We need a six-rotor crop-spraying drone for spraying contractors. They fly all season, own the machines and pay for every repair, so anything that gets hit must be changeable in a shed with hand tools and no soldering. It carries 16 litres (16 kg) and should stay up about 10 minutes from a full tank. Crews already own 44.4 V, 22 Ah packs (104 x 224 x 118 mm, 6.1 kg), so it has to fly on those, and swapping one mustn't need tools.

Take-off mass has to stay under 45 kg. Ready to fly it can be up to 2.7 m across, because they start from farm tracks. For the road it folds without tools into a space 1.35 m square and 0.8 m high, landing gear on. I want a swath of at least 3 m from 1 m above the crop, with standard ISO 8169 spray tips at up to 3 bar, and no dripping once the spray is off. Expect chemicals, dust, wash-down and hard landings with a full tank.

We'll build 300 a year. Build cost should come in around $6,000 without the battery. How it's made and who makes it is up to you.

**Design reasoning**

**What a full tank asks of the frame**

1. **Load cases.** I budget 22.3 kg dry with the battery. With 16 kg of liquid that is 38.3 kg, or 376 N: 63 N per rotor in hover. For gusts I want over twice the weight in thrust. Rotors of 150 N give 900 N, 2.4 times. Each arm must therefore carry 150 N at its end. For hard landings I take 3 g on four legs, 282 N each.

**Six discs inside 2.7 m**

2. **Rotor size.** 30-inch (762 mm) propellers on a radius of 825 mm leave 63 mm between discs and span 2 x (825 + 381) = 2,412 mm. With a 50 mm gap, 36-inch ones need 2 x 964 + 914 = 2,842 mm, which is too wide. 24-inch ones have 64% of the area, so hovering takes about 1.25 times the power and costs two minutes.

3. **Drive.** The pack holds 44.4 x 22 = 977 Wh. Using 80% at an estimated 4.6 kW gives 10.2 minutes. Bought outrunners of 100 rpm/V drive directly. Hover needs about 2 N m; they give 2.5 N m rated and 5 N m peak. Whether that lifts 150 N is to be measured. Two 12 x 24 x 6 bearings take the 150 N.

4. **Folding blades.** Each 68 g blade, its mass centred about 0.16 m out, pulls about 2.4 kN at 4,440 rpm. On a 10 x 8 mm eye that is 30 MPa. A stainless bush with pilots in both hub plates takes it, and the M6 bolt only clamps.

**Arms that fold by hand and carry 66 N m**

5. **Direction.** Folded upward, the arms would stand 550 + 487 = 1,037 mm high, over the limit. Pull-off arms would mean unplugging leads and hoses at every move. So they swing sideways through 105° on vertical pins, 383 mm from the centre. Thrust has no moment about such a pin. Two squeezed polyurethane washers give about 3 N m of drag, an estimate, to keep a folded arm in place.

6. **Lock.** At the split the moment is 150 x 0.442 = 66 N m. A fluted union nut, M52 x 2, draws the two faces together in five turns. To unlock, it comes back 25 mm in all. Bending passes through sleeve and faces, not the 5 mm pin.

7. **Arm pieces.** The tube is 35 x 1 mm 6061-T6. At its peg holes, 386 mm from the rotor, 57.9 N m on 777 mm³ gives 75 MPa. Carbon would be lighter, but the price aim decides for aluminium here and in the body plates. The root is one A356 casting with 2 mm walls; its narrow end, 37 over 33 mm, sees about 40 MPa.

**Tank, battery and legs in one column**

8. **Battery place.** On the top plate it would block the lid over the electronics. On a flat tank top it would stand 523 mm high, into the battery socket, which hangs down to 500 mm. A channel 60 mm deep in the tank drops it to 463 mm, and it slides out aft.

9. **Tank.** It is HDPE, 3 mm thick, with flanks that follow the leaning legs and a V bottom toward the outlet. It rests on two bent tubes, through rubber cushions and the flanges of four inserts, whose bolts only hold it down.

10. **Legs.** 18 x 1 mm tubes lean out 15°. If the bent tubes gave no help, 282 N would put 36.5 N m on the leg at its top bolt: 255 MPa on the drilled section. 6061-T6 yields near 275 MPa, so the legs are 7075-T6.

**Four fans and no drips**

11. **Nozzles.** They hang under the two side arms and two front arms, at 859 mm. The rear arms would follow the front arms' tracks. Outer tips are 1,718 mm apart, and a 110° fan reaches 1.43 m to each side at 1 m.

12. **Flow.** Four 03 tips pass about 4.8 L/min at 3 bar, just within a 5 L/min diaphragm pump, whose flow at 3 bar still needs proving. That is about 25 W, or 0.08 N m at 3,000 rpm before its own losses, against 0.15 N m rated. Each nozzle has a sprung rubber valve that opens at about 0.7 bar and shuts when the pump stops. Hoses run inside arms and drop rods, so liquid meets only plastic, rubber and stainless steel.

**Current, leads and spray**

13. **Power.** Hover draws 4,600 / 44.4 = 104 A, which is 2.9 A/mm² in a 12 x 3 mm copper bar. Six motors at peak take about 320 A; four 85 A terminals per pole carry 340 A if they share it evenly, which a loaded board has to show.

14. **Leads through the fold.** Every arm harness has plugs at both ends. The outermost line lies 22.5 mm from the pin, so folding takes 22.5 x 1.83 = 41 mm. Three loose turns in the tube hold about 55 mm, an estimate. A rubber gland keeps the pull off the plugs.

15. **Body.** A 2 mm top plate and a 3 mm bottom plate clamp the six roots. Laminate walls with foam frames close the gaps, and five weep holes drain it.

**Making 300 a year**

- Body plates, motor plates, mount floors, hub caps, battery tray: laser-cut aluminium, flat.
- Walls, pump plate, deck, pole barrier: routed laminate; tabbed pieces get round corner reliefs.
- Roots: investment cast, open toward the body; seats and spigot machined.
- Forks, lugs, sleeves, leg sockets: turned, then milled. Blade bushes and lead guides: turned.
- Motor mounts and propeller hubs: milled. Manifold: drilled hexagon bar.
- Arm tubes, legs, braces, skids: sawn and jig-drilled. Bearers: bent at 80 mm radius. Drop rods and mast: threaded tube.
- Tank: rotomoulded, with edges rounded to 10 mm and blind pockets for inserts. Necks: turned, then spin-welded.
- Nozzle bodies, caps, valve stems, tees: injection moulded with draft. Threads are cut afterwards, which saves unscrewing moulds.
- Glands and poppets: moulded rubber. Wall seals, valve seals, filler gasket: die-cut. Cushions and skid sleeves: cut from tube.
- Distribution board: six copper layers, soldered. Bus bars: sawn, drilled, tinned. Valve springs: coiled stainless wire.
- Bought: motors, controllers, blades, pump, flow meter, spray tips, hose fittings, connectors, avionics, hinge pins and bushes, fasteners.

**Assembly and service**

1. Fit manifold, battery socket, board, bars, deck and avionics to the bottom plate.
2. Build each arm round its finished harness: root, fork, gland, lug, pin, sleeve, tube, mount, motor, then the floor with its controller.
3. Screw the arms down and plug them in.
4. Build tank and leg frames, and screw them under the body.
5. Drop in the walls and close the top plate.
6. Fit nozzles, propellers and battery.

A controller comes out with its floor: four screws and three plugs. A motor needs four more, and another four to move its propeller across. A whole arm means lifting the top plate, which has 36 screws.

**Check against the brief**

- 16 litres: met by calculation, with 16.5 L below the filler neck. A tank 15 mm shorter at the front would hold only 15.9 L; on a section of some 400 cm² those 15 mm add 0.6 L. Filling the first moulding has to confirm it.
- 10 minutes: 10.2 calculated at 38.3 kg, about 9.5 at 40 kg; to be tested.
- Crews' pack, swapped without tools: two straps and one plug. Flying on the packs as they are stays open: they need the matching 250 A plug and a 250 A slow fuse, and the crews have yet to say what theirs carry.
- Under 45 kg: 38.3 kg by budget. The aluminium frame may bring it to about 40 kg; met either way, to be weighed.
- 2.7 m open: met, 2.41 m.
- Folded 1.35 m square, 0.8 m high: met. With the blades laid back over the arms, the farthest valve cap is 590 mm from the centre, so 1.18 m; the antenna tops out at 710 mm.
- Folding without tools: met, but each arm needs the next swung aside, so they are walked round in steps.
- 3 m swath: 4.6 m by geometry; rotor wash makes it one to test.
- ISO 8169 tips: the cap takes a 15 mm flange and 10 mm flats, still to be checked against the standard. 3 bar and no drips: to be tested.
- Repair without soldering: met for arms, drives and legs; plugs for the signal leads of pump, radar, sensors and antennas are still to be chosen. A bent tube is bonded to its lug, so the two are changed together, and the hinge pin has to be driven out of its retaining compound.
- Hard landings: to be tested. All four legs together hold 3 g by calculation. On one skid that doubles to 510 MPa, above 7075-T6's yield near 500, so the legs need thicker walls unless the bent tubes take enough; that, the sockets and the tees have to be worked out.
- Flying all season: not shown. Fatigue of the drilled arm tubes, cast roots and blade eyes has to be worked out and tested.
- Chemicals, dust and wash-down: to be tested. The controllers' plugs sit unsealed in vented bays and need boots first.
- $6,000: not costed, so open until every piece is priced. Aluminium for carbon, laser-cut plates, a rotomoulded tank and threads cut after moulding serve it.

Weak spots: a hand's 5 N m clamps the fold with only about 600 N, while 66 N m asks some 1.4 kN of the sleeve, so the faces start to part under thrust. The lock needs a hand-worked clamp of greater force, to be worked out, and its stiffness tested. Shaken in flight, a sleeve so lightly clamped could unscrew and let its arm go: it needs a sprung catch that holds it wherever it comes up tight, and that a hand can lift; its steps and its spring have to be worked out. The arms have no fuses of their own, and pulling the battery plug is the only hard isolation. A chafed arm lead could burn before the pack's 250 A fuse blows, so each arm needs a plug-in fuse, set between the roots because the board is full, that passes the 53 A peak and still protects the lead; its size has to be worked out, and flight on five rotors tested.

I haven't yet put the stronger clamp, the sleeve's catch or the arm fuses into the model that follows. Without clamp, catch and fuses I won't release it for flight.

design.py (build123d, millimetres) builds the pieces and their assembly, and ends with product, the parts list, where each made piece names the folder of its shop programs. Its other words: bodies: what moves as one, the first standing still; joins: how the copies of a body hold; joints: a tree, each at 0 in the pose drawn; stops: copies that meet at the end of a range; couples: gears, screws, belts and cables; springs: their two ends; cables: drawn only; order: each copy with the way it comes from, and how far; show: about six seconds of the product at work; carries: the load of its use; yearly: how many are made in a year; spec: the ratings, loads, sizes and flows of such a product; drives: what moves each axis; tools: tool points with their payload; balances: it walks, flies, swims or balances. Part 1 of 4:

FILE: design.py
"""Six-rotor folding crop sprayer, 1650 mm wheelbase, 16 litres. The side arms lie along x; the filler is at the front, +y."""

import math

from build123d import *


# ---------------------------------------------------------------- sizes
ARMS, SPRAY_ARMS = 6, 4  # the two side arms and the two front arms carry nozzles
ARM_STEP = 360 / ARMS
ROTOR_R = 825
ARM_Z = 550
CLEAR = {3: 3.4, 4: 4.5, 5: 5.5, 6: 6.6}
PITCH = {3: 0.5, 4: 0.7, 5: 0.8, 6: 1}
SLIP = 0.1  # play of a tube in its socket
LEAD_IN = 0.5
SQUEEZE = 0.8  # share of a flat seal's thickness that is left when its cap is tight
DRAFT = 0.5

TOP_T, BOTTOM_T, WALL_T = 2, 3, 2
TIP_R, TIP_W, WAIST_R = 198, 48, 174
ROOT_SCREW_R, ROOT_SCREW_Y = (90, 138, 186), 15
WALL_R, WALL_L, TAB_L, TAB_AT, TAB_PLAY = 168, 139, 28, 30, 0.2
HOSE_D, HOSE_HOLE_R, HOSE_HOLE_D = 6, 114, 12
INLET_Y, INLET_W, INLET_H, INLET_SCREW_X, INLET_FLANGE = -125, 40, 19, 26, 7  # the battery socket
INLET_MOUTH, INLET_DROP, INLET_DEPTH, BATTERY_PLUG_L = 30, 14, 14, 26  # it faces aft, so that the plug pulls out into free air
INLET_TAP, INLET_RIB, BOOT_WALL, BOOT_GRIP = 10, (2, 7), 1.5, 8  # its two M6 contacts lie beside a rib and under a boot
GROMMET_R, GROMMET_ANGLE, GROMMET_D = 88, 150, 18
WALL_SEAL_L, WALL_SEAL_W, WALL_SEAL_T, WALL_SEAL_SQUEEZE, WEEP_R = WALL_L - 1, 4, 4, 1.2, 155  # foam frames behind the walls, and weep holes

# Arm root, one aluminium casting from the plates to the fold
ROOT_W, ROOT_H, ROOT_CORNER, ROOT_WALL = 46, 44, 4, 2
ROOT_IN_R, TAPER_END_R, TAPER_END_D = 80, 342, 37
RAIL_T, RAIL_GAP, RAIL_FILLET = 6, 21, 1.5  # the tapped corner rails
ROOT_WINDOW, ROOT_WINDOW_R = (40, 26), (107, 153)
SPIGOT_L, SPIGOT_BORE, SPIGOT_SCREW_X = 28, 25, 12
ROOT_TOP_Z, ROOT_BOTTOM_Z = ARM_Z + ROOT_H / 2, ARM_Z - ROOT_H / 2
BELLY_Z = ROOT_BOTTOM_Z - BOTTOM_T

# Fold joint; x runs outward from the split
TUBE_D, TUBE_WALL = 35, 1
FOLD_R, FOLD_ANGLE = 383, 105
COLLAR_D, FORK_L, LUG_L = 41, FOLD_R - TAPER_END_R, 66
HEAD_D, WAY_D, HEAD_T, SHOULDER_X = 49.5, 24, 10, 21
LOCK_D, LOCK_PITCH, LOCK_THREAD_X, LOCK_LEAD = 52, 2, (-13, -2.5), 2  # M52 x 2 on the fork
PIN_Y, PIN_D, PIN_L, PIN_PLAY, PIN_FLOOR, KNOCK_OUT_D = 17, 5, 26, 0.03, -13, 3
# Unlocked, the arm puts 5.9 N m on two metal bushes in the tongue: 36 MPa at their edges and 108 at 3 g, where they bear 250
BUSH_D, BUSH_L, BUSH_PRESS, BUSH_PLAY, DRAG_WASHER_T = 7, 8, 0.03, 0.04, 1.5
KNUCKLE_R, KNUCKLE_CORNER, TONGUE_T, EARS_W = 5.5, 2.5, 14, 28
KNUCKLE_PLAY = SQUEEZE * DRAG_WASHER_T  # two squeezed washers give the fold 3 N m of drag, which holds a folded arm
RECESS = KNUCKLE_R / math.tan(math.radians(180 - FOLD_ANGLE) / 2)  # its edge is the folded stop
RECESS_Y, RECESS_CORNER, PIN_NOTCH_D = 7.5, 3.2, 8
FORK_FLAT_X, LUG_FLAT_X, FLAT_RUN_OUT = LOCK_THREAD_X[0] - 4.5, 11.5, 4.2
SLEEVE_D, SLEEVE_X, SLEEVE_TRAVEL = 58, (LOCK_THREAD_X[0], 28), 25
SLEEVE_BORE, SLEEVE_THREAD_X, SLEEVE_RELIEF, LIP_D = HEAD_D + 0.2, (SLEEVE_X[0], -1), (52.4, 4), 41.3
FLUTES, FLUTE_R, FLUTE_DEPTH, FLUTE_L = 8, 10, 1.2, 34
RING_CORD, RING_X, RING_GROOVE_D, RING_GROOVE_W = 1.5, 25.5, 43.5, 2
STOP_SCREW_X, TUBE_PEG_D = SLEEVE_X[1] + SLEEVE_TRAVEL + 5.5 / 2, 3.2  # M3 screws stop the sleeve and peg the tube
LINER_L, GLAND_NOSE_D, GUIDE_NOSE_D, GUIDE_T, GUIDE_BORE = 9.5, 20, WAY_D - 2 * SLIP, 3, 20  # gland and guide line the ways up to the split
GLAND_D, GLAND_L, GLAND_BEAD_D, GLAND_T, GLAND_SLIT = 25.6, 2.8, 28, 3, 1  # as moulded; the way squeezes its slits shut
POWER_D, SIGNAL_D, BUNDLE_R = 4.5, 3, 5.5
LANES = {"signal": (0, SIGNAL_D), "plus": (90, POWER_D), "hose": (180, HOSE_D), "minus": (270, POWER_D)}  # the thinnest lies next to the pin

# Motor mount; x runs outward from the motor's axis
MOUNT_W, MOUNT_H, MOUNT_X, NOSE_CUT, MOUNT_CORNER = 52, 50, (-63, 45), 14, 3
MOTOR_PLATE_T, MOTOR_PLATE_X, FLOOR_T = 3, -45, 2
CLAMP_X, CLAMP_SEAT_X, MOUNT_WAY_D, LOCATOR_X = -105, -55, 30, -99
EAR_W, EAR_DROP, EAR_FILLET, CLAMP_SCREW_X, CLAMP_SCREW_Z = 13, 30.5, 5.2, (-98, -74), -26
WAIST_D, WAIST_X = 39.8, (-91, -81)  # a groove sets off the clamp's ring and parts its ears
SLIT_W, SLIT_SAW_D, SLIT_END = 1.5, 40, (-70, -36.5)
BAY = [(-53, 17.5), (-37, 17.5), (-30.5, 24), (17, 24), (23.5, 17.5)]
NOSE_BAY, LEDGE_T = [(12, 17.5), (36.5, 17.5), (43, 11)], 12  # the drop rod screws into its floor
BAY_CORNER = 5.2
MOUNT_SCREWS = [(x, side * 22) for x in (-40.5, 26) for side in (-1, 1)]
PLATE_TAP, FLOOR_TAP = 11, 8  # M4 from above for the motor plate, M3 from below for the floor
MOTOR_PCD, MOTOR_PLATE_BORE = 40, 18
PLUG_WAY = 12  # the leads' window runs into the bore, and lets the motor's plug through on edge
PLATE_WINDOWS = [[(-39, -16), (-20, -5), (-20, 5), (-39, 16)], [(20, -5), (38, -12), (38, 12), (20, 5)],
                 [(-10, 22.5), (-6, 14), (6, 14), (10, 22.5)],
                 [(-10, -22.5), (10, -22.5), (PLUG_WAY / 2, -14), (PLUG_WAY / 2, 0), (-PLUG_WAY / 2, 0), (-PLUG_WAY / 2, -14)]]
ESC_SIZE, ESC_X, ESC_SCREW_X = (50, 38, 26), -4, 19
ESC_POWER_Y, ESC_SIGNAL_Y, ESC_SOCKET_Z = -3, 11, 17  # the sockets for the arm's harness in its back
MR60, MR60_AT, PHASE_D, PHASE_Y, PHASE_NOTCH = (17, 20, 8), (6, 9), 3.5, -19.8, (13, 17.2)  # the motor's leads and their plug
VENT_SIZE, VENT_Y, DRAIN_X = (26, 4), (-12, -4, 4, 12), -42
MOUNT_TOP, MOUNT_FLOOR = MOUNT_H / 2, FLOOR_T - MOUNT_H / 2
LEDGE_Z = MOUNT_FLOOR + LEDGE_T
TUBE_START_R = FOLD_R + HEAD_T + GUIDE_T
TUBE_L = ROTOR_R + CLAMP_SEAT_X - TUBE_START_R

# Motor and propeller; z runs up from the motor plate
MOTOR_D, MOTOR_H, MOTOR_BASE_D, MOTOR_BASE_T, MOTOR_TOWER_D = 92, 41, 64, 7, 30
BELL_Z, BELL_BOSS_D, SHAFT_D, PILOT_D, PILOT_H = (9, 37), 34, 12, 10, 3
STATOR_D, STATOR_Z, STATOR_TEETH, MAGNETS, BEARING_Z = 83, (12, 30), 36, 40, (4, 24)
BEARING_D, BEARING_W = 24, 6  # 6901
PROP_R, BLADE_PIVOT, BLADE_ROOT_W, BLADE_ROOT_T = 381, 30, 28, 8  # 30 x 9 inch
PROP_PITCH = 229
BLADE_ROWS = [(16, 25, 7), (26, 26, 7), (50, 38, 6.5), (85, 52, 6), (125, 56, 5.2), (190, 51, 4.2), (260, 41, 3.2), (320, 29, 2.2),
              (PROP_R - BLADE_PIVOT, 14, 1.2)]  # station, chord, thickness
HUB_W, HUB_T, HUB_CAP_T, HUB_PCD = 26, 4, 3, 24
PIVOT_D, PIVOT_PLAY, PIVOT_BORE, PIVOT_END_D, PIVOT_END_L = 10, 0.05, 6.1, 8, 2.6  # a steel bush round each M6 blade bolt
WASHER_D, WASHER_T, WAVE_GAP = 24, 1, 0.7  # a wave washer sets the blade's friction
HUB_BOSS_L = 2 * BLADE_PIVOT - BLADE_ROOT_W - 0.1  # its ends are the blades' stops
HUB_RELIEF_R = BLADE_ROOT_W / 2 + 1  # between the stops each end is hollowed, so that the blade's moulded heel swings free
HUB_H = HUB_T + WAVE_GAP + BLADE_ROOT_T + 2 * WASHER_T

# Drop rod and nozzle; the nozzle's origin is where its branch meets the barrel, the branch along y
ROD_X, ROD_D, ROD_BORE, ROD_PITCH, ROD_THREAD, ROD_NOTCH_W = 34, 12, 8, 1, 28, 22  # the hose runs down inside the rod, which stays dry
TAIL_Z, TAIL_SEAT_D, TAIL_D, TAIL_T, TAIL_L, TAIL_BORE, INLET_BORE = 4.5, 10.5, 10, 2.5, 14, 3, 7  # the hose's tail and its seat
NOZZLE_Z = -198  # under the arm's axis
BARREL_D, BARREL_Z, BARREL_BORE, BARREL_RIM_D, BARREL_RIM_Z = 16, (-39, 27), 9, 23, 19
BARREL_TOP_D = 18  # the seat of a jam nut, which at 4 N m holds the nozzle against the 1 N m of its tip cap
TIP_THREAD_D, TIP_THREAD_L, CAP_PITCH, TIP_STOP_D, TIP_STOP_T = 18, 10, 1.5, 22, 2
BRANCH_D, BRANCH_Y, CHAMBER_D, SEAT_D, SEAT_Y, SEAT_BORE = 27, (8, 26), 21, 8, 21, 4
PORT_D, PORT_Z, WEB_Z = 3.6, -6.5, (-4.2, -2.2)
VALVE_CAP_D, VALVE_CAP_Y, TOWER_D, TOWER_Y, GUIDE_D = 33, (14, 30), 13, 43, 9
POPPET_D, POPPET_T, PEG_D, PEG_L, SEAL_T = 11, 3, 4, 4.5, 1
STEM_D, STEM_L, STEM_BORE, STEM_FLOOR, STEM_VENT_D = GUIDE_D - 0.12, 13.5, 6, 8, 1.2  # guided over 10.7 mm
SPRING_D, SPRING_WIRE, SPRING_L, SPRING_FREE = 5.5, 0.4, 9, 12  # opens at 0.7 bar
TIP_CAP_D, TIP_CAP_L, TIP_L = 24, 20, 13
TIP_SEAL_D, TIP_SEAL_BORE, TIP_SEAL_T = 16, 9, 2.5  # thick, as the cap lands on a collar and can't be drawn tighter
TIP_FLANGE_D, TIP_FLANGE_T, TIP_D, TIP_FLATS, TIP_PLAY = 15, 2, 12.3, 10, (0.4, 0.2)  # the tip of ISO 8169, with its locating flats
TIP_WINGS = (38, 3.5)  # across the tip cap's two wings, and their thickness
CAP_WALL, CAP_RELIEF = 3, 0.4  # a cap's thread runs out in a groove that is so much wider
VALVE_CAP_FLOOR = BRANCH_Y[1] + SQUEEZE * SEAL_T - VALVE_CAP_Y[0]
VALVE_LIFT = round(VALVE_CAP_Y[0] + VALVE_CAP_FLOOR - SEAT_Y - POPPET_T, 2)
TIP_STOP = TIP_CAP_L - CAP_WALL - TIP_FLANGE_T - SQUEEZE * TIP_SEAL_T  # from the barrel's end to the collar that the tip cap lands on
ROD_END_Z = TAIL_Z + SQUEEZE * SEAL_T + TAIL_T
ROD_TAP = BARREL_Z[1] - ROD_END_Z + 0.3
ROD_L = LEDGE_Z - NOZZLE_Z - ROD_END_Z

# Landing gear. In a leg frame x runs along the skid, y up the legs and z outward
SKID_X, SKID_L, FOAM_D, FOAM_L, PLUG_T = 241, 500, 30, 120, 2
LEG_D, LEG_WALL, SKID_WALL, LEG_LEAN, LEG_Y = 18, 1, 2, 15, 68
FOAM_BORE = LEG_D - 0.5
BRACE_AT, RAIL_AT = 180, 270
TEE_D, TEE_RUN, TEE_BRANCH, TEE_SEAT, TEE_BOLT, TEE_PAD_D, TEE_PAD = 23, 36, 32, 11, 22, 10, 12
BEARER_AT, BEARER_WALL, BEARER_R = BRACE_AT + TEE_RUN, 2, 80  # two bent tubes carry the tank and tie the leg frames together
CUSHION_D, CUSHION_L, CUSHION_FROM = 25, 85, 36  # rubber sleeves on the bearers
SOCKET_FLANGE_D, SOCKET_FLANGE, SOCKET_D, SOCKET_L, SOCKET_SEAT, SOCKET_BOLT = 46, 11, 24, 41, 6, 28
SOCKET_SCREWS = [(x, side * 13) for x in (-10, 14) for side in (-1, 1)]
SKID_Z = FOAM_D / 2
LEAN = math.radians(LEG_LEAN)
LEG_TOP = (BELLY_Z - SKID_Z) / math.cos(LEAN)
LEG_TOP_X = SKID_X - LEG_TOP * math.sin(LEAN)
LEG_L = LEG_TOP - SOCKET_SEAT - TEE_SEAT
BRACE_L = 2 * (LEG_Y - TEE_SEAT)

# Tank; its origin is on the keel
KEEL_Z, TANK_H, TANK_Y, TANK_GAP = 200, 198, (-160, 200), 3  # the gap lies between the tank and the tees and bearers
TANK_WALL, TANK_EDGE, TANK_CREASE = 3, 10, 6
# A sunk panel behind each rail stiffens the flank, and keeps the full tank 6 mm off the tees' bolt heads
PANEL_L, PANEL_AT, PANEL_DEPTH = 172, (RAIL_AT - 17, RAIL_AT + 9), 6  # its floor
PANEL_SLOPE, PANEL_RUN_OUT = 9, 24  # its upper side runs out long, so that the mould draws
NOSE_PLAN, CHIN_H, CHIN_ANGLE = [(115, 160), (36, 298)], 46, 48
CHANNEL_W, CHANNEL_H, CHANNEL_Y, CHANNEL_DRAFT = 200, 138, 106, 3
FILLER_Y, FILLER_D, FILLER_BORE, FILLER_H, FILLER_PITCH = 238, 95, 82, 31, 3
FILLER_CAP_D, FILLER_CAP_H, FILLER_RIBS, VENT_D = 102, 20, 24, 5
GASKET_T, GASKET_SQUEEZE, STRAINER_RIM_T, STRAINER_SQUEEZE = 3, 1, 2, 0.3  # foam in the filler cap, rubber in the outlet cap
OUTLET_Y, OUTLET_D, OUTLET_BORE, OUTLET_H, OUTLET_PITCH = 115, 40, 28, 18, 2
OUTLET_CAP_D, OUTLET_CAP_H, OUTLET_CAP_T, OUTLET_PORT_D, OUTLET_WINGS = 47, 17, 4, 12.2, (66, 4)
OUTLET_STUD_D, OUTLET_STUD_L, SUCTION_D, ELBOW_AF, ELBOW_H, ELBOW_REACH = 12, 12, 12, 19, 14, 22  # M12 x 1.5 bulkhead elbow
ELBOW_TOP, LEVER_L, LEVER_STEM_D, LEVER_STOP_H = ELBOW_H + SUCTION_D / 2 + 5, 26, 5, 2  # its ball valve shuts and drains the tank
NECK_SPIGOT, NECK_BEAD = 2, 1.5  # the spigot centres a neck in its opening; the narrow bead seals at a hand's torque
INSERT_D, INSERT_L, INSERT_HEAD_D, INSERT_HEAD_T = 5.6, 8, 12, 1  # the hole of a flanged M4 heat-set insert, whose knurl is 6.3 across
FLOAT_D, WIDE_WASHER_D, WIDE_WASHER_T = 6.6, 12, 1.6  # what is screwed to the tank lets each insert stray 1.3 with the moulding's shrinkage
POCKET_L, PAD_D, PAD_T = 9.5, (26, 18), 2  # the inserts' blind pockets are moulded; four pads lift the tray over its straps
TRAY_W, TRAY_Y, TRAY_T, TRAY_SLOT, TRAY_SLOT_X, TRAY_ROWS, TRAY_PITCH = 180, (-158, 94), 2, (39, 8), (14, 31, 55), 5, 51
TRAY_MID = sum(TRAY_Y) / 2
TRAY_SCREWS = [(sx * 74, TRAY_MID + sy * 90) for sx in (-1, 1) for sy in (-1, 1)]
TRAY_EAR, TRAY_EAR_D, TRAY_GROMMET_D = (75, -172), 26, 14  # two ears with grommets hold the leads and the feed hose
LEVEL_Y = 161  # the low-liquid sensor under the keel
PUMP_PLATE_W, PUMP_PLATE_Y, PUMP_PLATE_T = 76, (-155, 80), 3
KEEL_BOLT_X = 19  # four bolts pass through pump plate and bearers into the keel
PUMP_Y, PUMP_DROP, PUMP_PORT, PUMP_FEET = 20, 30, (40, 10), [(sx * 31, sy * 14) for sx in (-1, 1) for sy in (-1, 1)]
RADAR_Y, RADAR_SIZE, RADAR_SCREW_X = -128, (70, 48, 16), 28
BATTERY_SIZE, BATTERY_PAD_T, STRAP_W, STRAP_T = (104, 224, 118), 2, 25, 1.5
METER_D, METER_L, METER_DROP = 22, 40, 15
MANIFOLD_AF, MANIFOLD_H, MANIFOLD_PORT, MANIFOLD_SCREW_Y, PORT_THREAD_D, PORT_STUD, PORT_BORE = 36, 27, 20, 9, 8, 8, 7
MANIFOLD_INLET = 300

# Electronics lie between the plates; they are set up over the data link, and the top plate comes off for repairs
BOARD_AF, BOARD_T, POST_R, POST_ANGLES, LOW_POST, HIGH_POST, DECK_T = 104, 2, 49, (90, 210, 330), 6, 16, 2
XT60, XT30 = (17, 16, 8), (15, 10, 5.2)  # length, width and height of the sockets
XT_MOUTH_R, XT_PINS = {XT60: 52, XT30: 45}, {XT60: (7.2, 2.7), XT30: (5, 1.9)}  # the pins' pitch and hole
XT_PIN_IN, XT_DEPTH, XT_PLUG_L, PLUG_GRIP = 2, 7, 10, 0.02
XT_KEY_TURN = {XT60: 180, XT30: 0}  # on the board the key's bevelled side lies at the minus pin
XT_ANGLES = {XT60: [ARM_STEP * k for k in range(ARMS)], XT30: [GROMMET_ANGLE, ARM_STEP / 2]}  # six arms; pump and power module
POLE_X, TERMINAL_COUNT, TERMINAL_PITCH = 10, 4, 13.2  # a row of terminals for the battery's plus at +x, and one for its minus at -x
TERMINAL_W, TERMINAL_H, TERMINAL_TAP = 10, 9, 8
TERMINAL_PIN, TERMINAL_PIN_PITCH, TERMINAL_HOLE = 1.1, 4.435, 1.85
TERMINAL_Y = [(n - (TERMINAL_COUNT - 1) / 2) * TERMINAL_PITCH for n in range(TERMINAL_COUNT)]
TERMINALS = [(side * POLE_X, y) for side in (1, -1) for y in TERMINAL_Y]
BAR_W, BAR_T, BAR_END, BAR_SLEEVE_T, BAR_SLEEVE_Y = 12, 3, 6, 0.5, (-113, -26)  # the bus bars, and the heat-shrink on their free length
BAR_Y = INLET_Y - BAR_END, TERMINAL_Y[-1] + BAR_END
BARRIER_L, BARRIER_H, BARRIER_T, BARRIER_TAB = 54, HIGH_POST - 0.5, 3, 30
SIGNAL, SIGNAL_X, SIGNAL_H = (15, 7, 5), 21, 11  # the signal leads' plugs, and where their sockets lie in the flight controller
CONTROLLER_SIZE, MODULE_SIZE, MODULE_Y = (54, 40, 16), (32, 16, 9), 32
GNSS_Y, GNSS_D, GNSS_H, GNSS_BOSS_D, GNSS_BOSS_H = 132, 50, 16, 20, 10
MAST_L, MAST_BELOW, THIN_NUT_H = 130, 8, 6  # the mast lifts compass and antenna clear of the motors' currents and the metal
LINK_R, LINK_ANGLE, LINK_D, LINK_L, LINK_STUD_D, LINK_STUD_L = 78, 330, 10, 50, 6, 9  # the data link's antenna under the body
BOARD_Z = ROOT_BOTTOM_Z + LOW_POST
DECK_Z = BOARD_Z + BOARD_T + HIGH_POST
BAR_Z = BOARD_Z + BOARD_T + TERMINAL_H
INLET_TOP = BAR_Z - BELLY_Z

UP = (Align.CENTER, Align.CENTER, Align.MIN)
DOWN = (Align.CENTER, Align.CENTER, Align.MAX)


def polar(r, angle):
    return r * math.cos(math.radians(angle)), r * math.sin(math.radians(angle))


def four_on(pcd):
    return [polar(pcd / 2, 45 + 90 * k) for k in range(4)]


def both_sides(half):
    """A closed outline from its half above the x axis."""
    return [(x, -y) for x, y in half] + half[::-1]


def section_x(steps):
    """The half section of a piece turned about x, from (diameter, x) corners."""
    with BuildSketch() as half:
        Polygon(*[(x, d / 2) for d, x in steps], align=None)
    return half.sketch


def section_z(steps):
    """The half section of a piece turned about z, from (diameter, z) corners."""
    with BuildSketch(Plane.XZ) as half:
        Polygon(*[(d / 2, z) for d, z in steps], align=None)
    return half.sketch


def rectangle_grid(x, y):
    return [(sx * x, sy * y) for sx in (-1, 1) for sy in (-1, 1)]


# ---------------------------------------------------------------- body
ROOT_HOLES = [(r, side * ROOT_SCREW_Y) for r in ROOT_SCREW_R for side in (-1, 1)]
SOCKET_HOLES = [(sx * (LEG_TOP_X + x), sy * LEG_Y + y) for sx, sy in rectangle_grid(1, 1) for x, y in SOCKET_SCREWS]
POSTS = [polar(POST_R, angle) for angle in POST_ANGLES]


def plate_sketch():
    """Six tips joined by hollow arcs, with the roots' screw holes and the slots for the walls' tabs."""
    with BuildSketch() as plate:
        with BuildLine():
            for k in range(ARMS):
                left, right, onward = (Vector(TIP_R, side * TIP_W / 2).rotate(Axis.Z, ARM_STEP * n) for side, n in ((-1, k), (1, k), (-1, k + 1)))
                Line(left, right)
                ThreePointArc(right, polar(WAIST_R, ARM_STEP * (k + 0.5)), onward)
        make_face()
        with PolarLocations(0, ARMS):
            with Locations(*ROOT_HOLES):
                Circle(CLEAR[4] / 2, mode=Mode.SUBTRACT)
        with PolarLocations(WALL_R, ARMS, ARM_STEP / 2):
            with Locations((0, -TAB_AT), (0, TAB_AT)):
                SlotCenterToCenter(TAB_L + TAB_PLAY, WALL_T + TAB_PLAY, rotation=90, mode=Mode.SUBTRACT)
    return plate.sketch


def make_top_plate():
    with BuildPart() as plate:
        with BuildSketch():
            add(plate_sketch())
            with Locations((0, GNSS_Y)):
                Circle((ROD_D + 0.2) / 2, mode=Mode.SUBTRACT)
        extrude(amount=TOP_T)
    return plate.part


def make_bottom_plate():
    with BuildPart() as plate:
        with BuildSketch():
            add(plate_sketch())
            with Locations(*SOCKET_HOLES):
                Circle(CLEAR[4] / 2, mode=Mode.SUBTRACT)
            with Locations(*POSTS, *[(side * INLET_SCREW_X, INLET_Y) for side in (-1, 1)], *[(0, side * MANIFOLD_SCREW_Y) for side in (-1, 1)]):
                Circle(CLEAR[3] / 2, mode=Mode.SUBTRACT)
            with Locations(*[polar(HOSE_HOLE_R, ARM_STEP * k) for k in range(SPRAY_ARMS)]):
                Circle(HOSE_HOLE_D / 2, mode=Mode.SUBTRACT)
            with Locations(polar(GROMMET_R, GROMMET_ANGLE)):
                Circle(GROMMET_D / 2, mode=Mode.SUBTRACT)
            with PolarLocations(WEEP_R, ARMS - 1, -ARM_STEP / 2, 360 - ARM_STEP):  # none over the battery socket
                Circle(CLEAR[3] / 2, mode=Mode.SUBTRACT)
            with Locations(polar(LINK_R, LINK_ANGLE)):
                Circle((LINK_STUD_D + 0.4) / 2, mode=Mode.SUBTRACT)
            with Locations((0, INLET_Y)):
                RectangleRounded(INLET_W, INLET_H, 3, mode=Mode.SUBTRACT)
        extrude(amount=BOTTOM_T)
    return plate.part


def make_side_wall():
    """Flat, with two tabs into each plate; a round relief lets each tab seat."""
    with BuildPart() as wall:
        with BuildSketch():
            Rectangle(WALL_L, ROOT_H)
            with Locations((-TAB_AT, 0), (TAB_AT, 0)):
                Rectangle(TAB_L, ROOT_H + 2 * TOP_T)
            with Locations(*[spot for edge in (-1, 1) for spot in rectangle_grid(TAB_AT + edge * (TAB_L / 2 + 1.2), ROOT_H / 2)]):
                Circle(1.2, mode=Mode.SUBTRACT)
        extrude(amount=WALL_T)
    return wall.part


WALL_SEAL_H = ROOT_H + 2 * WALL_SEAL_SQUEEZE


def make_wall_seal():
    """A foam frame stuck behind a wall; plates and roots squeeze it, and it covers the slots, the reliefs and the gaps at the wall's ends."""
    with BuildPart() as seal:
        with BuildSketch():
            RectangleRounded(WALL_SEAL_L, WALL_SEAL_H, 1)
            RectangleRounded(WALL_SEAL_L - 4 * WALL_SEAL_W, WALL_SEAL_H - 2 * WALL_SEAL_W, 2, mode=Mode.SUBTRACT)
        extrude(amount=WALL_SEAL_T)
    return seal.part


# ---------------------------------------------------------------- arm
TAPER_L, BLOCK_L = TAPER_END_R - TIP_R, TIP_R - ROOT_IN_R


def root_outside():
    """The square block that lies between the plates, the taper and the spigot. The origin is at the plates' tip."""
    with BuildPart() as root:
        with BuildSketch(Plane.YZ):
            RectangleRounded(ROOT_W, ROOT_H, ROOT_CORNER)
        with BuildSketch(Plane.YZ.offset(TAPER_L)):
            RectangleRounded(TAPER_END_D, TAPER_END_D, TAPER_END_D / 2 - 0.25)
        loft(ruled=True)
        with BuildSketch(Plane.YZ):
            RectangleRounded(ROOT_W, ROOT_H, ROOT_CORNER)
        extrude(amount=-BLOCK_L)
        with BuildSketch(Plane.YZ.offset(TAPER_L)):
            Circle(TUBE_D / 2)
        extrude(amount=SPIGOT_L)
    return root.part


def root_room(past=1):
    """The hollow of the root, which opens toward the body; the corner rails fade out along the taper."""
    w, h = ROOT_W - 2 * ROOT_WALL, ROOT_H - 2 * ROOT_WALL
    with BuildPart() as room:
        with BuildSketch(Plane.YZ):
            RectangleRounded(w, h, ROOT_CORNER - ROOT_WALL)
        with BuildSketch(Plane.YZ.offset(TAPER_L - 4)):
            bore = TAPER_END_D - 2 * ROOT_WALL
            RectangleRounded(bore, bore, bore / 2 - 0.25)
        loft(ruled=True)
        with BuildSketch(Plane.YZ, mode=Mode.PRIVATE) as between_rails:
            Rectangle(w, ROOT_H - 2 * RAIL_T)
            Rectangle(RAIL_GAP, h)
            fillet(between_rails.vertices(), RAIL_FILLET)
        extrude(between_rails.sketch, TAPER_L, mode=Mode.INTERSECT)
        extrude(between_rails.sketch, -BLOCK_L - past)
        end = TAPER_L + SPIGOT_L + past
        revolve(section_x([(0, TAPER_L - 4), (bore - 0.4, TAPER_L - 4), (SPIGOT_BORE, TAPER_L + 4), (SPIGOT_BORE, end), (0, end)]), Axis.X)
    return room.part


def root_windows():
    with BuildSketch(Plane.XZ) as windows:
        with Locations(*[(r - TIP_R, 0) for r in ROOT_WINDOW_R]):
            RectangleRounded(*ROOT_WINDOW, 6)
    return windows.sketch


def make_arm_root():
    with BuildPart() as root:
        add(root_outside())
        chamfer(root.faces().sort_by(Axis.X)[-1].edges(), LEAD_IN)
        add(root_room(), mode=Mode.SUBTRACT)
        extrude(root_windows(), ROOT_W, both=True, mode=Mode.SUBTRACT)
        with Locations(*[(r - TIP_R, y) for r, y in ROOT_HOLES], (TAPER_L + SPIGOT_SCREW_X, 0)):
            Cylinder(4 / 2, ROOT_H, mode=Mode.SUBTRACT)
        with Locations((HOSE_HOLE_R - TIP_R, 0)):
            Cylinder(HOSE_HOLE_D / 2, ROOT_H, align=DOWN, mode=Mode.SUBTRACT)
    return root.part


def knuckle_sketch(way):
    """The plan of a knuckle, which stands out past the split toward +x or -x."""
    with BuildSketch() as knuckle:
        with Locations((0, PIN_Y)):
            Rectangle(2 * KNUCKLE_R, 2 * KNUCKLE_R)
        fillet(knuckle.vertices().sort_by(Axis((0, 0, 0), (way, 1, 0)))[-1], KNUCKLE_R)
        fillet(knuckle.vertices().sort_by(Axis((0, 0, 0), (way, -1, 0)))[-1], KNUCKLE_CORNER)
    return knuckle.sketch


def flat_sketch(back):
    """The flat on a head's hinge side, from the knuckle back to x = back, where it runs out round."""
    with BuildSketch() as flat:
        with Locations((0, PIN_Y + KNUCKLE_R)):
            RectangleRounded(2 * abs(back), 10, FLAT_RUN_OUT, align=(Align.CENTER, Align.MIN))
    return flat.sketch


def make_hinge_fork():
    """The fixed half of the fold: a socket for the root, the sleeve's thread, and two ears. The pin is a slip fit, and stands on a step."""
    bore, (t0, t1) = TUBE_D + SLIP, LOCK_THREAD_X
    with BuildPart() as fork:
        revolve(section_x([(bore + 1, -FORK_L), (COLLAR_D - 1, -FORK_L), (COLLAR_D, LEAD_IN - FORK_L), (COLLAR_D, t0), (HEAD_D, t0),
                           (LOCK_D, t0 + (LOCK_D - HEAD_D) / 2), (LOCK_D, t1), (HEAD_D, t1 + LOCK_LEAD), (HEAD_D, KNUCKLE_R), (WAY_D, KNUCKLE_R),
                           (WAY_D, -HEAD_T), (bore, -HEAD_T), (bore, LEAD_IN - FORK_L)]), Axis.X)
        with BuildPart(mode=Mode.SUBTRACT):
            Box(HEAD_D, 2 * HEAD_D, 2 * HEAD_D, align=(Align.MIN, Align.CENTER, Align.CENTER))
            extrude(knuckle_sketch(1), EARS_W / 2, both=True, mode=Mode.SUBTRACT)
        extrude(flat_sketch(FORK_FLAT_X), HEAD_D, both=True, mode=Mode.SUBTRACT)
        with Locations((-RECESS, 0)):
            Box(HEAD_D, HEAD_D, TONGUE_T + 2 * KNUCKLE_PLAY, align=(Align.MIN, Align.MIN, Align.CENTER), mode=Mode.SUBTRACT)
        with Locations((0, PIN_Y, EARS_W / 2)):
            Cylinder(PIN_NOTCH_D / 2, HEAD_D, align=UP, mode=Mode.SUBTRACT)
            Cylinder((PIN_D + PIN_PLAY) / 2, EARS_W / 2 - PIN_FLOOR, align=DOWN, mode=Mode.SUBTRACT)
            Cylinder(KNOCK_OUT_D / 2, HEAD_D, align=DOWN, mode=Mode.SUBTRACT)
        with Locations((0, PIN_Y, PIN_FLOOR)):
            Cone(0, (PIN_D - 0.2) / 2, 0.3 * (PIN_D - 0.2), align=DOWN, mode=Mode.SUBTRACT)
        with Locations((SPIGOT_SCREW_X - FORK_L, 0)):
            Cylinder(CLEAR[4] / 2, HEAD_D, mode=Mode.SUBTRACT)
    return fork.part


def ear_room_sketch():
    """The two recesses in the lug's face that take the fork's ears."""
    with BuildSketch(Plane.YZ.offset(RECESS)) as room:
        with Locations(*[(RECESS_Y + HEAD_D / 2, side * (TONGUE_T + HEAD_D) / 2) for side in (-1, 1)]):
            RectangleRounded(HEAD_D, HEAD_D, RECESS_CORNER)
    return room.sketch


def make_hinge_lug():
    """The swinging half: a tongue between the fork's ears, the shoulder that the sleeve's lip pulls on, and the tube's socket."""
    bore = TUBE_D + SLIP
    with BuildPart() as lug:
        revolve(section_x([(WAY_D, -KNUCKLE_R), (HEAD_D, -KNUCKLE_R), (HEAD_D, SHOULDER_X - LEAD_IN), (HEAD_D - 1, SHOULDER_X),
                           (COLLAR_D, SHOULDER_X), (COLLAR_D, LUG_L - 1), (COLLAR_D - 1, LUG_L), (bore + 1, LUG_L), (bore, LUG_L - LEAD_IN),
                           (bore, HEAD_T), (WAY_D, HEAD_T)]), Axis.X)
        with BuildPart(mode=Mode.SUBTRACT):
            Box(HEAD_D, 2 * HEAD_D, 2 * HEAD_D, align=(Align.MAX, Align.CENTER, Align.CENTER))
            extrude(knuckle_sketch(-1), TONGUE_T / 2, both=True, mode=Mode.SUBTRACT)
        extrude(flat_sketch(LUG_FLAT_X), HEAD_D, both=True, mode=Mode.SUBTRACT)
        extrude(ear_room_sketch(), -HEAD_D, mode=Mode.SUBTRACT)
        with Locations((0, PIN_Y)):
            Cylinder(BUSH_D / 2, TONGUE_T, mode=Mode.SUBTRACT)
        with Locations((STOP_SCREW_X, 0)):
            Cylinder(3 / 2, HEAD_D, mode=Mode.SUBTRACT)
    return lug.part


def make_lock_sleeve():
    """A union nut: five turns on the fork's thread draw its lip against the lug's shoulder, and clamp the faces of the split together."""
    (x0, x1), t1, (relief, relief_l) = SLEEVE_X, SLEEVE_THREAD_X[1], SLEEVE_RELIEF
    g0, g1 = RING_X - RING_GROOVE_W / 2, RING_X + RING_GROOVE_W / 2
    with BuildPart() as sleeve:
        revolve(section_x([(LOCK_D + 1, x0), (SLEEVE_D - 1, x0), (SLEEVE_D, x0 + LEAD_IN), (SLEEVE_D, x1 - 1), (SLEEVE_D - 2, x1), (LIP_D, x1),
                           (LIP_D, g1), (RING_GROOVE_D, g1), (RING_GROOVE_D, g0), (LIP_D, g0), (LIP_D, SHOULDER_X + LEAD_IN),
                           (LIP_D + 1, SHOULDER_X), (SLEEVE_BORE, SHOULDER_X), (SLEEVE_BORE, t1 + relief_l), (relief, t1 + relief_l), (relief, t1),
                           (LOCK_D, t1), (LOCK_D, x0 + LEAD_IN)]), Axis.X)
        with BuildSketch(Plane.YZ.offset(x1)):
            with PolarLocations(SLEEVE_D / 2 + FLUTE_R - FLUTE_DEPTH, FLUTES):
                Circle(FLUTE_R)
        extrude(amount=-FLUTE_L, mode=Mode.SUBTRACT)
    return sleeve.part


def make_lead_gland():
    """Slit to each lane: it is laid round the finished harness and pushed into the fork from the split, until its bead snaps in behind the head, at z = 0.
    It grips the leads, so that folding doesn't pull on their plugs, and shuts the body against spray."""
    with BuildPart() as gland:
        revolve(section_z([(0, -GLAND_T), (GLAND_D, -GLAND_T), (GLAND_BEAD_D, -1), (GLAND_BEAD_D, 0), (GLAND_D, 0), (GLAND_D, GLAND_L),
                           (GLAND_NOSE_D, GLAND_L + 1.5), (drafted(GLAND_NOSE_D, LINER_L), LINER_L), (0, LINER_L)]), Axis.Z)
        for angle, d in LANES.values():
            with Locations(polar(BUNDLE_R, angle + 90)):
                Cylinder(d / 2, 4 * LINER_L, mode=Mode.SUBTRACT)
        chamfer(gland.faces().sort_by(Axis.Z)[-1].inner_wires().edges(), LEAD_IN)
        with PolarLocations(BUNDLE_R, len(LANES)):
            Box(GLAND_D, GLAND_SLIT, 4 * LINER_L, align=(Align.MIN, Align.CENTER, Align.CENTER), mode=Mode.SUBTRACT)
    return gland.part


def guide_bore():
    """The corners of the guide's bore, from its flared mouth to the back of its flange."""
    return [(GUIDE_BORE + 2, LINER_L), (GUIDE_BORE, LINER_L - 2), (GUIDE_BORE, -GUIDE_T)]


def make_lead_guide():
    """Keeps the leads off the metal as they slide; their plugs pass its bore. Its flange lies on the socket's floor, at z = 0."""
    with BuildPart() as guide:
        revolve(section_z([*guide_bore(), (TUBE_D, -GUIDE_T), (TUBE_D, 0), (GUIDE_NOSE_D, 0), (GUIDE_NOSE_D, LINER_L)]), Axis.Z)
    return guide.part


def make_gland_plug():
    with BuildPart() as plug:
        revolve(section_z([(0, -2), (HOSE_D + 2, -2), (HOSE_D + 2, 0), (HOSE_D + 0.2, 0), (HOSE_D + 0.2, 10), (HOSE_D - 1, 11), (0, 11)]), Axis.Z)
    return plug.part


TUBE_STOP_HOLE, TUBE_LOCATOR_HOLE = FOLD_R + STOP_SCREW_X - TUBE_START_R, TUBE_L + LOCATOR_X - CLAMP_SEAT_X


def make_arm_tube():
    with BuildPart() as tube:
        with BuildSketch(Plane.YZ):
            Circle(TUBE_D / 2)
            Circle(TUBE_D / 2 - TUBE_WALL, mode=Mode.SUBTRACT)
        extrude(amount=TUBE_L)
        with Locations((TUBE_STOP_HOLE, 0)):
            Cylinder(TUBE_PEG_D / 2, 2 * TUBE_D, mode=Mode.SUBTRACT)
        with Locations((TUBE_LOCATOR_HOLE, 0)):
            Cylinder(TUBE_PEG_D / 2, TUBE_D, align=UP, mode=Mode.SUBTRACT)
    return tube.part


def mount_sketch(back=MOUNT_X[0]):
    """The mount's plan, from x = back to its bevelled nose."""
    nose, half = MOUNT_X[1], MOUNT_W / 2
    with BuildSketch() as plan:
        Polygon(*both_sides([(back, half), (nose - NOSE_CUT, half), (nose, half - NOSE_CUT)]), align=None)
        fillet(plan.vertices().filter_by(lambda v: v.X > 0 or back == MOUNT_X[0]), MOUNT_CORNER)
    return plan.sketch


def bay_sketch(half):
    with BuildSketch() as bay:
        Polygon(*both_sides(half), align=None)
        fillet(bay.vertices(), BAY_CORNER)
    return bay.sketch


def clamp_sketch():
    """The collar and its ears, seen along the arm."""
    with BuildSketch() as clamp:
        Circle(COLLAR_D / 2)
        Rectangle(EAR_W, EAR_DROP, align=(Align.CENTER, Align.MAX))
        fillet(clamp.vertices().filter_by(lambda v: -EAR_DROP + 1 < v.Y < -1), EAR_FILLET)
    return clamp.sketch


def make_motor_mount():
    """A split clamp on the tube, a bay for the speed controller, and a ledge tapped for the drop rod; on the rear arms that hole is a drain."""
    plate_z = MOUNT_TOP - MOTOR_PLATE_T
    with BuildPart() as mount:
        with BuildSketch(Plane.XY.offset(MOUNT_FLOOR)):
            add(mount_sketch())
        extrude(amount=MOUNT_TOP - MOUNT_FLOOR)
        with Locations((MOTOR_PLATE_X, 0, plate_z)):
            Box(2 * MOUNT_W, 2 * MOUNT_W, MOUNT_H, align=(Align.MIN, Align.CENTER, Align.MIN), mode=Mode.SUBTRACT)
        with BuildSketch(Plane.XY.offset(MOUNT_FLOOR)):
            add(bay_sketch(BAY))
            with Locations((ROD_X, 0)):
                Circle(ROD_D / 2)
        extrude(amount=plate_z - MOUNT_FLOOR, mode=Mode.SUBTRACT)
        with Locations(*[(x, y, plate_z) for x, y in MOUNT_SCREWS]):
            Cylinder(4 / 2, PLATE_TAP, align=DOWN, mode=Mode.SUBTRACT)
        with Locations(*[(x, y, MOUNT_FLOOR) for x, y in MOUNT_SCREWS]):
            Cylinder(3 / 2, FLOOR_TAP, align=UP, mode=Mode.SUBTRACT)
        with BuildSketch(Plane.XY.offset(LEDGE_Z)):
            add(bay_sketch(NOSE_BAY))
        extrude(amount=plate_z - LEDGE_Z, mode=Mode.SUBTRACT)
        with BuildSketch(Plane.YZ.offset(CLAMP_X)):
            add(clamp_sketch())
        extrude(amount=MOUNT_X[0] - CLAMP_X)
        with BuildSketch(Plane.YZ.offset(WAIST_X[0])):
            Circle(2 * EAR_DROP)
            Circle(WAIST_D / 2, mode=Mode.SUBTRACT)
        extrude(amount=WAIST_X[1] - WAIST_X[0], mode=Mode.SUBTRACT)
        bore = TUBE_D + SLIP
        revolve(section_x([(0, CLAMP_X), (bore + 1, CLAMP_X), (bore, CLAMP_X + LEAD_IN), (bore, CLAMP_SEAT_X), (MOUNT_WAY_D, CLAMP_SEAT_X),
                           (MOUNT_WAY_D, BAY[0][0] + 3), (0, BAY[0][0] + 3)]), Axis.X, mode=Mode.SUBTRACT)
        with BuildSketch(Plane.XZ):
            with Locations((SLIT_END[0] - SLIT_SAW_D / 2, SLIT_END[1])):
                SlotCenterToCenter(SLIT_SAW_D, SLIT_SAW_D)
        extrude(amount=SLIT_W / 2, both=True, mode=Mode.SUBTRACT)
        for d, way in ((CLEAR[3], -1), (3, 1)):
            with BuildSketch(Plane.XZ):
                with Locations(*[(x, CLAMP_SCREW_Z) for x in CLAMP_SCREW_X]):
                    Circle(d / 2)
            extrude(amount=way * EAR_W, mode=Mode.SUBTRACT)
        with Locations((LOCATOR_X, 0)):
            Cylinder(3 / 2, COLLAR_D, align=UP, mode=Mode.SUBTRACT)
    return mount.part


def make_motor_plate():
    with BuildPart() as plate:
        with BuildSketch():
            add(mount_sketch(MOTOR_PLATE_X + 0.2))
            Circle(MOTOR_PLATE_BORE / 2, mode=Mode.SUBTRACT)
            with Locations(*four_on(MOTOR_PCD), *MOUNT_SCREWS):
                Circle(CLEAR[4] / 2, mode=Mode.SUBTRACT)
        extrude(amount=MOTOR_PLATE_T)
        with BuildSketch() as windows:
            for corners in PLATE_WINDOWS:
                Polygon(*corners, align=None)
            fillet(windows.vertices(), 2)
        extrude(amount=MOTOR_PLATE_T, mode=Mode.SUBTRACT)
    return plate.part


def make_mount_floor():
    """Carries and cools the speed controller. Its notch lets it come off with the drop rod in place."""
    with BuildPart() as floor:
        with BuildSketch():
            add(mount_sketch())
            with Locations(*MOUNT_SCREWS, *[(ESC_X + side * ESC_SCREW_X, 0) for side in (-1, 1)]):
                Circle(CLEAR[3] / 2, mode=Mode.SUBTRACT)
            with Locations((ROD_X, 0)):
                Circle(ROD_NOTCH_W / 2, mode=Mode.SUBTRACT)
                Rectangle(ROD_NOTCH_W, ROD_NOTCH_W, align=(Align.MIN, Align.CENTER), mode=Mode.SUBTRACT)
            with Locations(*[(ESC_X, y) for y in VENT_Y]):
                SlotOverall(*VENT_SIZE, mode=Mode.SUBTRACT)
            with Locations((DRAIN_X, 0)):
                SlotOverall(VENT_SIZE[0], 3 * VENT_SIZE[1], rotation=90, mode=Mode.SUBTRACT)
        extrude(amount=FLOOR_T)
    return floor.part


AT_PHASE_SOCKET = Pos(*MR60_AT, ESC_SIZE[2] + MR60[2] / 2) * Rot(0, 0, 180)
AT_POWER_SOCKET, AT_SIGNAL_SOCKET = (Pos(-ESC_SIZE[0] / 2, y, ESC_SOCKET_Z) * Rot(0, 0, 180) for y in (ESC_POWER_Y, ESC_SIGNAL_Y))


def make_speed_controller():
    """Finned, with keyed sockets: for the motor's plug on its top, and for the harness's power and signal plugs in its back."""
    with BuildPart() as esc:
        with BuildSketch():
            RectangleRounded(*ESC_SIZE[:2], 4)
        extrude(amount=ESC_SIZE[2])
        with Locations(*[(0, y, ESC_SIZE[2]) for y in (-9, -3, 3, 9)]):
            Box(ESC_SIZE[0], 3, 6, mode=Mode.SUBTRACT)
        with Locations((-ESC_SCREW_X, 0), (ESC_SCREW_X, 0)):
            Cylinder(3 / 2, 6, align=UP, mode=Mode.SUBTRACT)
        with Locations(AT_PHASE_SOCKET):
            Box(*MR60, align=(Align.MAX, Align.CENTER, Align.CENTER))
        for at, size in ((AT_PHASE_SOCKET, MR60), (AT_POWER_SOCKET, XT60), (AT_SIGNAL_SOCKET, SIGNAL)):
            extrude(at * xt_key(size, 1), -XT_DEPTH, mode=Mode.SUBTRACT)
    return esc.part


# ---------------------------------------------------------------- motor and propeller
def make_motor_base():
    """The foot with four M4 holes and a notch for the leads, and the tower that holds both bearings."""
    low, high = BEARING_Z[0] + BEARING_W, BEARING_Z[1]
    with BuildPart() as base:
        revolve(section_z([(BEARING_D, 0), (MOTOR_BASE_D - 8, 0), (MOTOR_BASE_D, 4), (MOTOR_BASE_D, MOTOR_BASE_T),
                           (MOTOR_TOWER_D + 4, MOTOR_BASE_T), (MOTOR_TOWER_D + 4, STATOR_Z[0]), (MOTOR_TOWER_D, STATOR_Z[0]),
                           (MOTOR_TOWER_D, high + BEARING_W), (BEARING_D, high + BEARING_W), (BEARING_D, high), (BEARING_D - 2, high),
                           (BEARING_D - 2, low), (BEARING_D, low)]), Axis.Z)
        with Locations(*four_on(MOTOR_PCD)):
            Cylinder(4 / 2, MOTOR_BASE_T, align=UP, mode=Mode.SUBTRACT)
        with Locations((0, -PHASE_NOTCH[1])):
            Box(PHASE_NOTCH[0], MOTOR_BASE_D, MOTOR_BASE_T, align=(Align.CENTER, Align.MAX, Align.MIN), mode=Mode.SUBTRACT)
    return base.part


def make_motor_grommet():
    """Leads the three phases out of the motor's foot and through the plate's window."""
    with BuildPart() as grommet:
        with BuildSketch(Plane.XY.offset(MOTOR_BASE_T)):
            with Locations((0, PHASE_Y)):
                RectangleRounded(PHASE_NOTCH[0], 2 * (-PHASE_Y - PHASE_NOTCH[1]), 1)
                SlotOverall(3 * PHASE_D + 1, PHASE_D + 0.2, mode=Mode.SUBTRACT)
        extrude(amount=-MOTOR_BASE_T - MOTOR_PLATE_T)
    return grommet.part


def make_motor_stator():
    """Wound teeth on a spoked ring."""
    with BuildPart() as stator:
        with BuildSketch(Plane.XY.offset(STATOR_Z[0])):
            with PolarLocations(STATOR_D / 2 - 6.1, STATOR_TEETH):
                Rectangle(12, 4.6)
            Circle(STATOR_D / 2 - 11)
            with PolarLocations(23, 6):
                Circle(5.5, mode=Mode.SUBTRACT)
            Circle(MOTOR_TOWER_D / 2, mode=Mode.SUBTRACT)
        extrude(amount=STATOR_Z[1] - STATOR_Z[0])
    return stator.part

def make_motor_rotor():
    """The vented bell with its magnets and shaft, and the propeller's face: a pilot and four M4 holes."""
    z0, z1 = BELL_Z
    ring, shoulder = MOTOR_D - 4, BEARING_Z[1] + BEARING_W
    with BuildPart() as rotor:
        revolve(section_z([(0, 1), (SHAFT_D, 1), (SHAFT_D, BEARING_Z[0] - 1.2), (10, BEARING_Z[0] - 1.2), (10, BEARING_Z[0]),
                           (SHAFT_D, BEARING_Z[0]), (SHAFT_D, shoulder), (15, shoulder), (15, shoulder + 1), (BELL_BOSS_D, shoulder + 1),
                           (BELL_BOSS_D, z1 - 3), (ring - 4, z1 - 3), (ring, z1 - 5), (ring, z0), (MOTOR_D, z0), (MOTOR_D, z1 - 4),
                           (MOTOR_D - 8, z1), (BELL_BOSS_D, z1), (BELL_BOSS_D, MOTOR_H), (PILOT_D - 0.05, MOTOR_H),
                           (PILOT_D - 0.05, MOTOR_H + PILOT_H), (0, MOTOR_H + PILOT_H)]), Axis.Z)
        with BuildSketch(Plane.XY.offset(STATOR_Z[0])):
            with PolarLocations(ring / 2 - 0.8, MAGNETS):
                Rectangle(2.4, 5.5)
        extrude(amount=STATOR_Z[1] - STATOR_Z[0])
        with BuildSketch(Plane.XY.offset(z1)):
            with PolarLocations(30, 8):
                SlotOverall(19, 12)
        extrude(amount=-3, mode=Mode.SUBTRACT)
        with Locations(*[(x, y, MOTOR_H) for x, y in four_on(HUB_PCD)]):
            Cylinder(4 / 2, 9.5, align=DOWN, mode=Mode.SUBTRACT)
    return rotor.part


def make_ring(outside, bore, height):
    """A washer, bush, spacer, gasket or bearing, standing on z = 0."""
    with BuildPart() as ring:
        with BuildSketch():
            Circle(outside / 2)
            Circle(bore / 2, mode=Mode.SUBTRACT)
        extrude(amount=height)
    return ring.part


def hub_sketch():
    with BuildSketch() as bar:
        SlotCenterToCenter(2 * BLADE_PIVOT, HUB_W, rotation=90)
        with Locations((0, -BLADE_PIVOT), (0, BLADE_PIVOT)):
            Circle(PIVOT_END_D / 2, mode=Mode.SUBTRACT)
        with Locations(*four_on(HUB_PCD)):
            Circle(CLEAR[4] / 2, mode=Mode.SUBTRACT)
    return bar.sketch


def make_propeller_hub():
    with BuildPart() as hub:
        extrude(hub_sketch(), HUB_H)
        with Locations(*[(0, side * (HUB_BOSS_L / 2 + BLADE_PIVOT), HUB_T) for side in (-1, 1)]):
            Box(2 * HUB_W, 2 * BLADE_PIVOT, HUB_H, align=UP, mode=Mode.SUBTRACT)
        with Locations(*[(0, side * BLADE_PIVOT, HUB_T) for side in (-1, 1)]):
            Cylinder(HUB_RELIEF_R, HUB_H, align=UP, mode=Mode.SUBTRACT)
        Cylinder(PILOT_D / 2, HUB_H, align=UP, mode=Mode.SUBTRACT)
    return hub.part


def make_hub_cap():
    with BuildPart() as cap:
        extrude(hub_sketch(), HUB_CAP_T)
    return cap.part


PIVOT_L = HUB_H - HUB_T


def blade_bush_end():
    """The corners of the bush's outside, from the end of a pilot to its shoulder at z = 0."""
    end = PIVOT_END_D - 0.03
    return [(end - 0.6, -PIVOT_END_L), (end, 0.3 - PIVOT_END_L), (end, 0), (PIVOT_D - PIVOT_PLAY - 0.4, 0), (PIVOT_D - PIVOT_PLAY, 0.2)]


def make_blade_bush():
    """The blade swings on it, and its pilots take the pull into hub and cap; the bolt only clamps it between them."""
    corners = [(PIVOT_BORE, -PIVOT_END_L), *blade_bush_end()]
    with BuildPart() as bush:
        revolve(section_z(corners + [(d, PIVOT_L - z) for d, z in corners[::-1]]), Axis.Z)
    return bush.part


def blade_section(station, chord, thick):
    """A cambered section, turned to the pitch at its radius; near the root it lies flat."""
    share = min(max((station - 26) / 59, 0), 1)
    twist = share * math.degrees(math.atan(PROP_PITCH / (2 * math.pi * (station + BLADE_PIVOT))))
    points = []
    for k in range(12):
        c, s = math.cos(k * math.pi / 6), math.sin(k * math.pi / 6)
        points.append((chord / 2 * c, thick / 2 * s * (1 + 0.45 * share * c) + 0.04 * share * chord * (s * s - 0.5)))
    with BuildSketch(Plane.YZ.offset(station)) as section:
        with BuildLine():
            Spline(*[Vector(p).rotate(Axis.Z, twist) for p in points], periodic=True)
        make_face()
    return section.sketch


def make_left_blade():
    """Turns anticlockwise, seen from above. The pivot is at the origin."""
    with BuildPart() as blade:
        loft([blade_section(*row) for row in BLADE_ROWS])
        with BuildSketch():
            with Locations((5, 0)):
                SlotCenterToCenter(10, BLADE_ROOT_W)
            Circle(PIVOT_D / 2, mode=Mode.SUBTRACT)
        extrude(amount=BLADE_ROOT_T / 2, both=True)
    return blade.part


def make_right_blade():
    with BuildPart() as blade:
        add(mirror(make_left_blade(), Plane.XZ, mode=Mode.PRIVATE))
    return blade.part


# ---------------------------------------------------------------- drop rod and nozzle
def threaded_tube(length):
    """A tube that hangs from z = 0, with M12 x 1 at both ends."""
    with BuildPart() as tube:
        revolve(section_z([(ROD_BORE, 0), (ROD_D - 1, 0), (ROD_D, -LEAD_IN), (ROD_D, LEAD_IN - length), (ROD_D - 1, -length),
                           (ROD_BORE, -length)]), Axis.Z)
    return tube.part


def make_drop_rod():
    return threaded_tube(ROD_L)


def make_hose_tail():
    """The rod's end clamps its flange, at z = 0, on a flat seal in the nozzle."""
    core = HOSE_D - 2
    barbs = [corner for z in (TAIL_L - 8, TAIL_L - 4) for corner in ((core, z), (core + 0.9, z))]
    with BuildPart() as tail:
        revolve(section_z([(TAIL_BORE, 0), (TAIL_D, 0), (TAIL_D, TAIL_T), (core, TAIL_T), *barbs, (core - 0.2, TAIL_L), (TAIL_BORE, TAIL_L)]), Axis.Z)
    return tail.part


def nozzle_cores():
    """The nozzle's three hollows: the valve's chamber with seat and port, the barrel above it and the barrel below."""
    (z0, z1), (y0, y1) = BARREL_Z, BRANCH_Y
    with BuildPart() as branch:
        with BuildSketch():
            Polygon((SEAT_D / 2 + 0.3, y0), (CHAMBER_D / 2 - 0.3, y0), (CHAMBER_D / 2, y1), (0, y1), (0, 0), (SEAT_BORE / 2 - 0.2, 0),
                    (SEAT_BORE / 2, SEAT_Y), (SEAT_D / 2, SEAT_Y), align=None)
        revolve(axis=Axis.Y)
        with BuildSketch(Plane.XZ):
            with Locations((0, PORT_Z)):
                Circle(PORT_D / 2)
        extrude(amount=-y0 - 1)
    with BuildPart() as upper:
        revolve(section_z([(0, z1), (TAIL_SEAT_D + 0.4, z1), (TAIL_SEAT_D, TAIL_Z), (INLET_BORE, TAIL_Z), (INLET_BORE - 0.2, WEB_Z[1]),
                           (0, WEB_Z[1])]), Axis.Z)
    with BuildPart() as lower:
        revolve(section_z([(0, z0), (BARREL_BORE + 1, z0), (BARREL_BORE, WEB_Z[0]), (0, WEB_Z[0])]), Axis.Z)
    return branch.part, upper.part, lower.part


def nozzle_moulding():
    """Liquid comes down the barrel, turns into the valve seat, and goes back through the port to the tip."""
    (z0, z1), (y0, y1) = BARREL_Z, BRANCH_Y
    with BuildPart() as body:
        revolve(section_z([(0, z0), (TIP_THREAD_D, z0), (TIP_THREAD_D, z0 + TIP_THREAD_L), (BARREL_D, z0 + TIP_THREAD_L + 1),
                           (BARREL_D, z0 + TIP_STOP), (TIP_STOP_D, z0 + TIP_STOP), (TIP_STOP_D, z0 + TIP_STOP + TIP_STOP_T),
                           (BARREL_D, z0 + TIP_STOP + TIP_STOP_T + 1),
                           (BARREL_D, BARREL_RIM_Z - 2), (BARREL_RIM_D, BARREL_RIM_Z - 1.25), (BARREL_RIM_D, BARREL_RIM_Z + 1.25),
                           (BARREL_TOP_D, BARREL_RIM_Z + 2), (BARREL_TOP_D, z1), (0, z1)]), Axis.Z)
        with BuildSketch():
            neck, thread_from = BRANCH_D / 2 - 1, VALVE_CAP_Y[0]
            Polygon((0, y0 - 5), (neck, y0 - 2.5), (neck, thread_from), (BRANCH_D / 2, thread_from + 1), (BRANCH_D / 2, y1), (0, y1), align=None)
        revolve(axis=Axis.Y)
        add(nozzle_cores(), mode=Mode.SUBTRACT)
    return body.part


def make_nozzle_body():
    with BuildPart() as body:
        add(nozzle_moulding())
        with Locations((0, 0, BARREL_Z[1])):
            Cylinder(ROD_D / 2, ROD_TAP, align=DOWN, mode=Mode.SUBTRACT)
            Cylinder((ROD_D - ROD_PITCH) / 2, ROD_TAP + 1.5 * ROD_PITCH, align=DOWN, mode=Mode.SUBTRACT)
    return body.part


def cap_bore(d, pitch, floor):
    """The corners of a cap's threaded bore, from its floor to its mouth at z = 0."""
    return [(d + CAP_RELIEF, floor), (d + CAP_RELIEF, floor - 2 * pitch), (d, floor - 2 * pitch), (d, LEAD_IN), (d + 1, 0)]


def grip_ribs(d, count, size):
    with BuildSketch() as ribs:
        with PolarLocations(d / 2 - size / 4, count):
            Circle(size / 2)
    return ribs.sketch


def wings_sketch(d, span, thick):
    """Two wings along y on a cap that is d across."""
    with BuildSketch() as wings:
        with PolarLocations((span + d) / 4 - 1, 2, 90):
            SlotOverall((span - d) / 2 + 2, thick)
    return wings.sketch


def drafted(d, length):
    return d - 2 * length * math.tan(math.radians(DRAFT))


def make_valve_cap():
    """Shuts the branch and guides the poppet's stem. Its open end is at z = 0."""
    y0, y1 = VALVE_CAP_Y
    top = TOWER_Y - y0
    with BuildPart() as cap:
        revolve(section_z([(VALVE_CAP_D - 0.6, 0), (VALVE_CAP_D - 1.2, y1 - y0), (TOWER_D, y1 - y0), (TOWER_D - 0.6, top), (0, top),
                           (0, top - 2), (drafted(GUIDE_D, top - 2 - VALVE_CAP_FLOOR), top - 2), (GUIDE_D, VALVE_CAP_FLOOR),
                           *cap_bore(BRANCH_D, CAP_PITCH, VALVE_CAP_FLOOR)]), Axis.Z)
        extrude(grip_ribs(VALVE_CAP_D - 0.4, 12, 2.4), y1 - y0 - 1, taper=1)
    return cap.part


def make_valve_poppet():
    """A rubber face with a peg that is pushed into the stem."""
    with BuildPart() as poppet:
        revolve(section_z([(0, 0), (POPPET_D, 0), (POPPET_D, POPPET_T), (PEG_D + 0.2, POPPET_T), (PEG_D + 0.2, POPPET_T + PEG_L - LEAD_IN),
                           (PEG_D - 0.8, POPPET_T + PEG_L), (0, POPPET_T + PEG_L)]), Axis.Z)
    return poppet.part
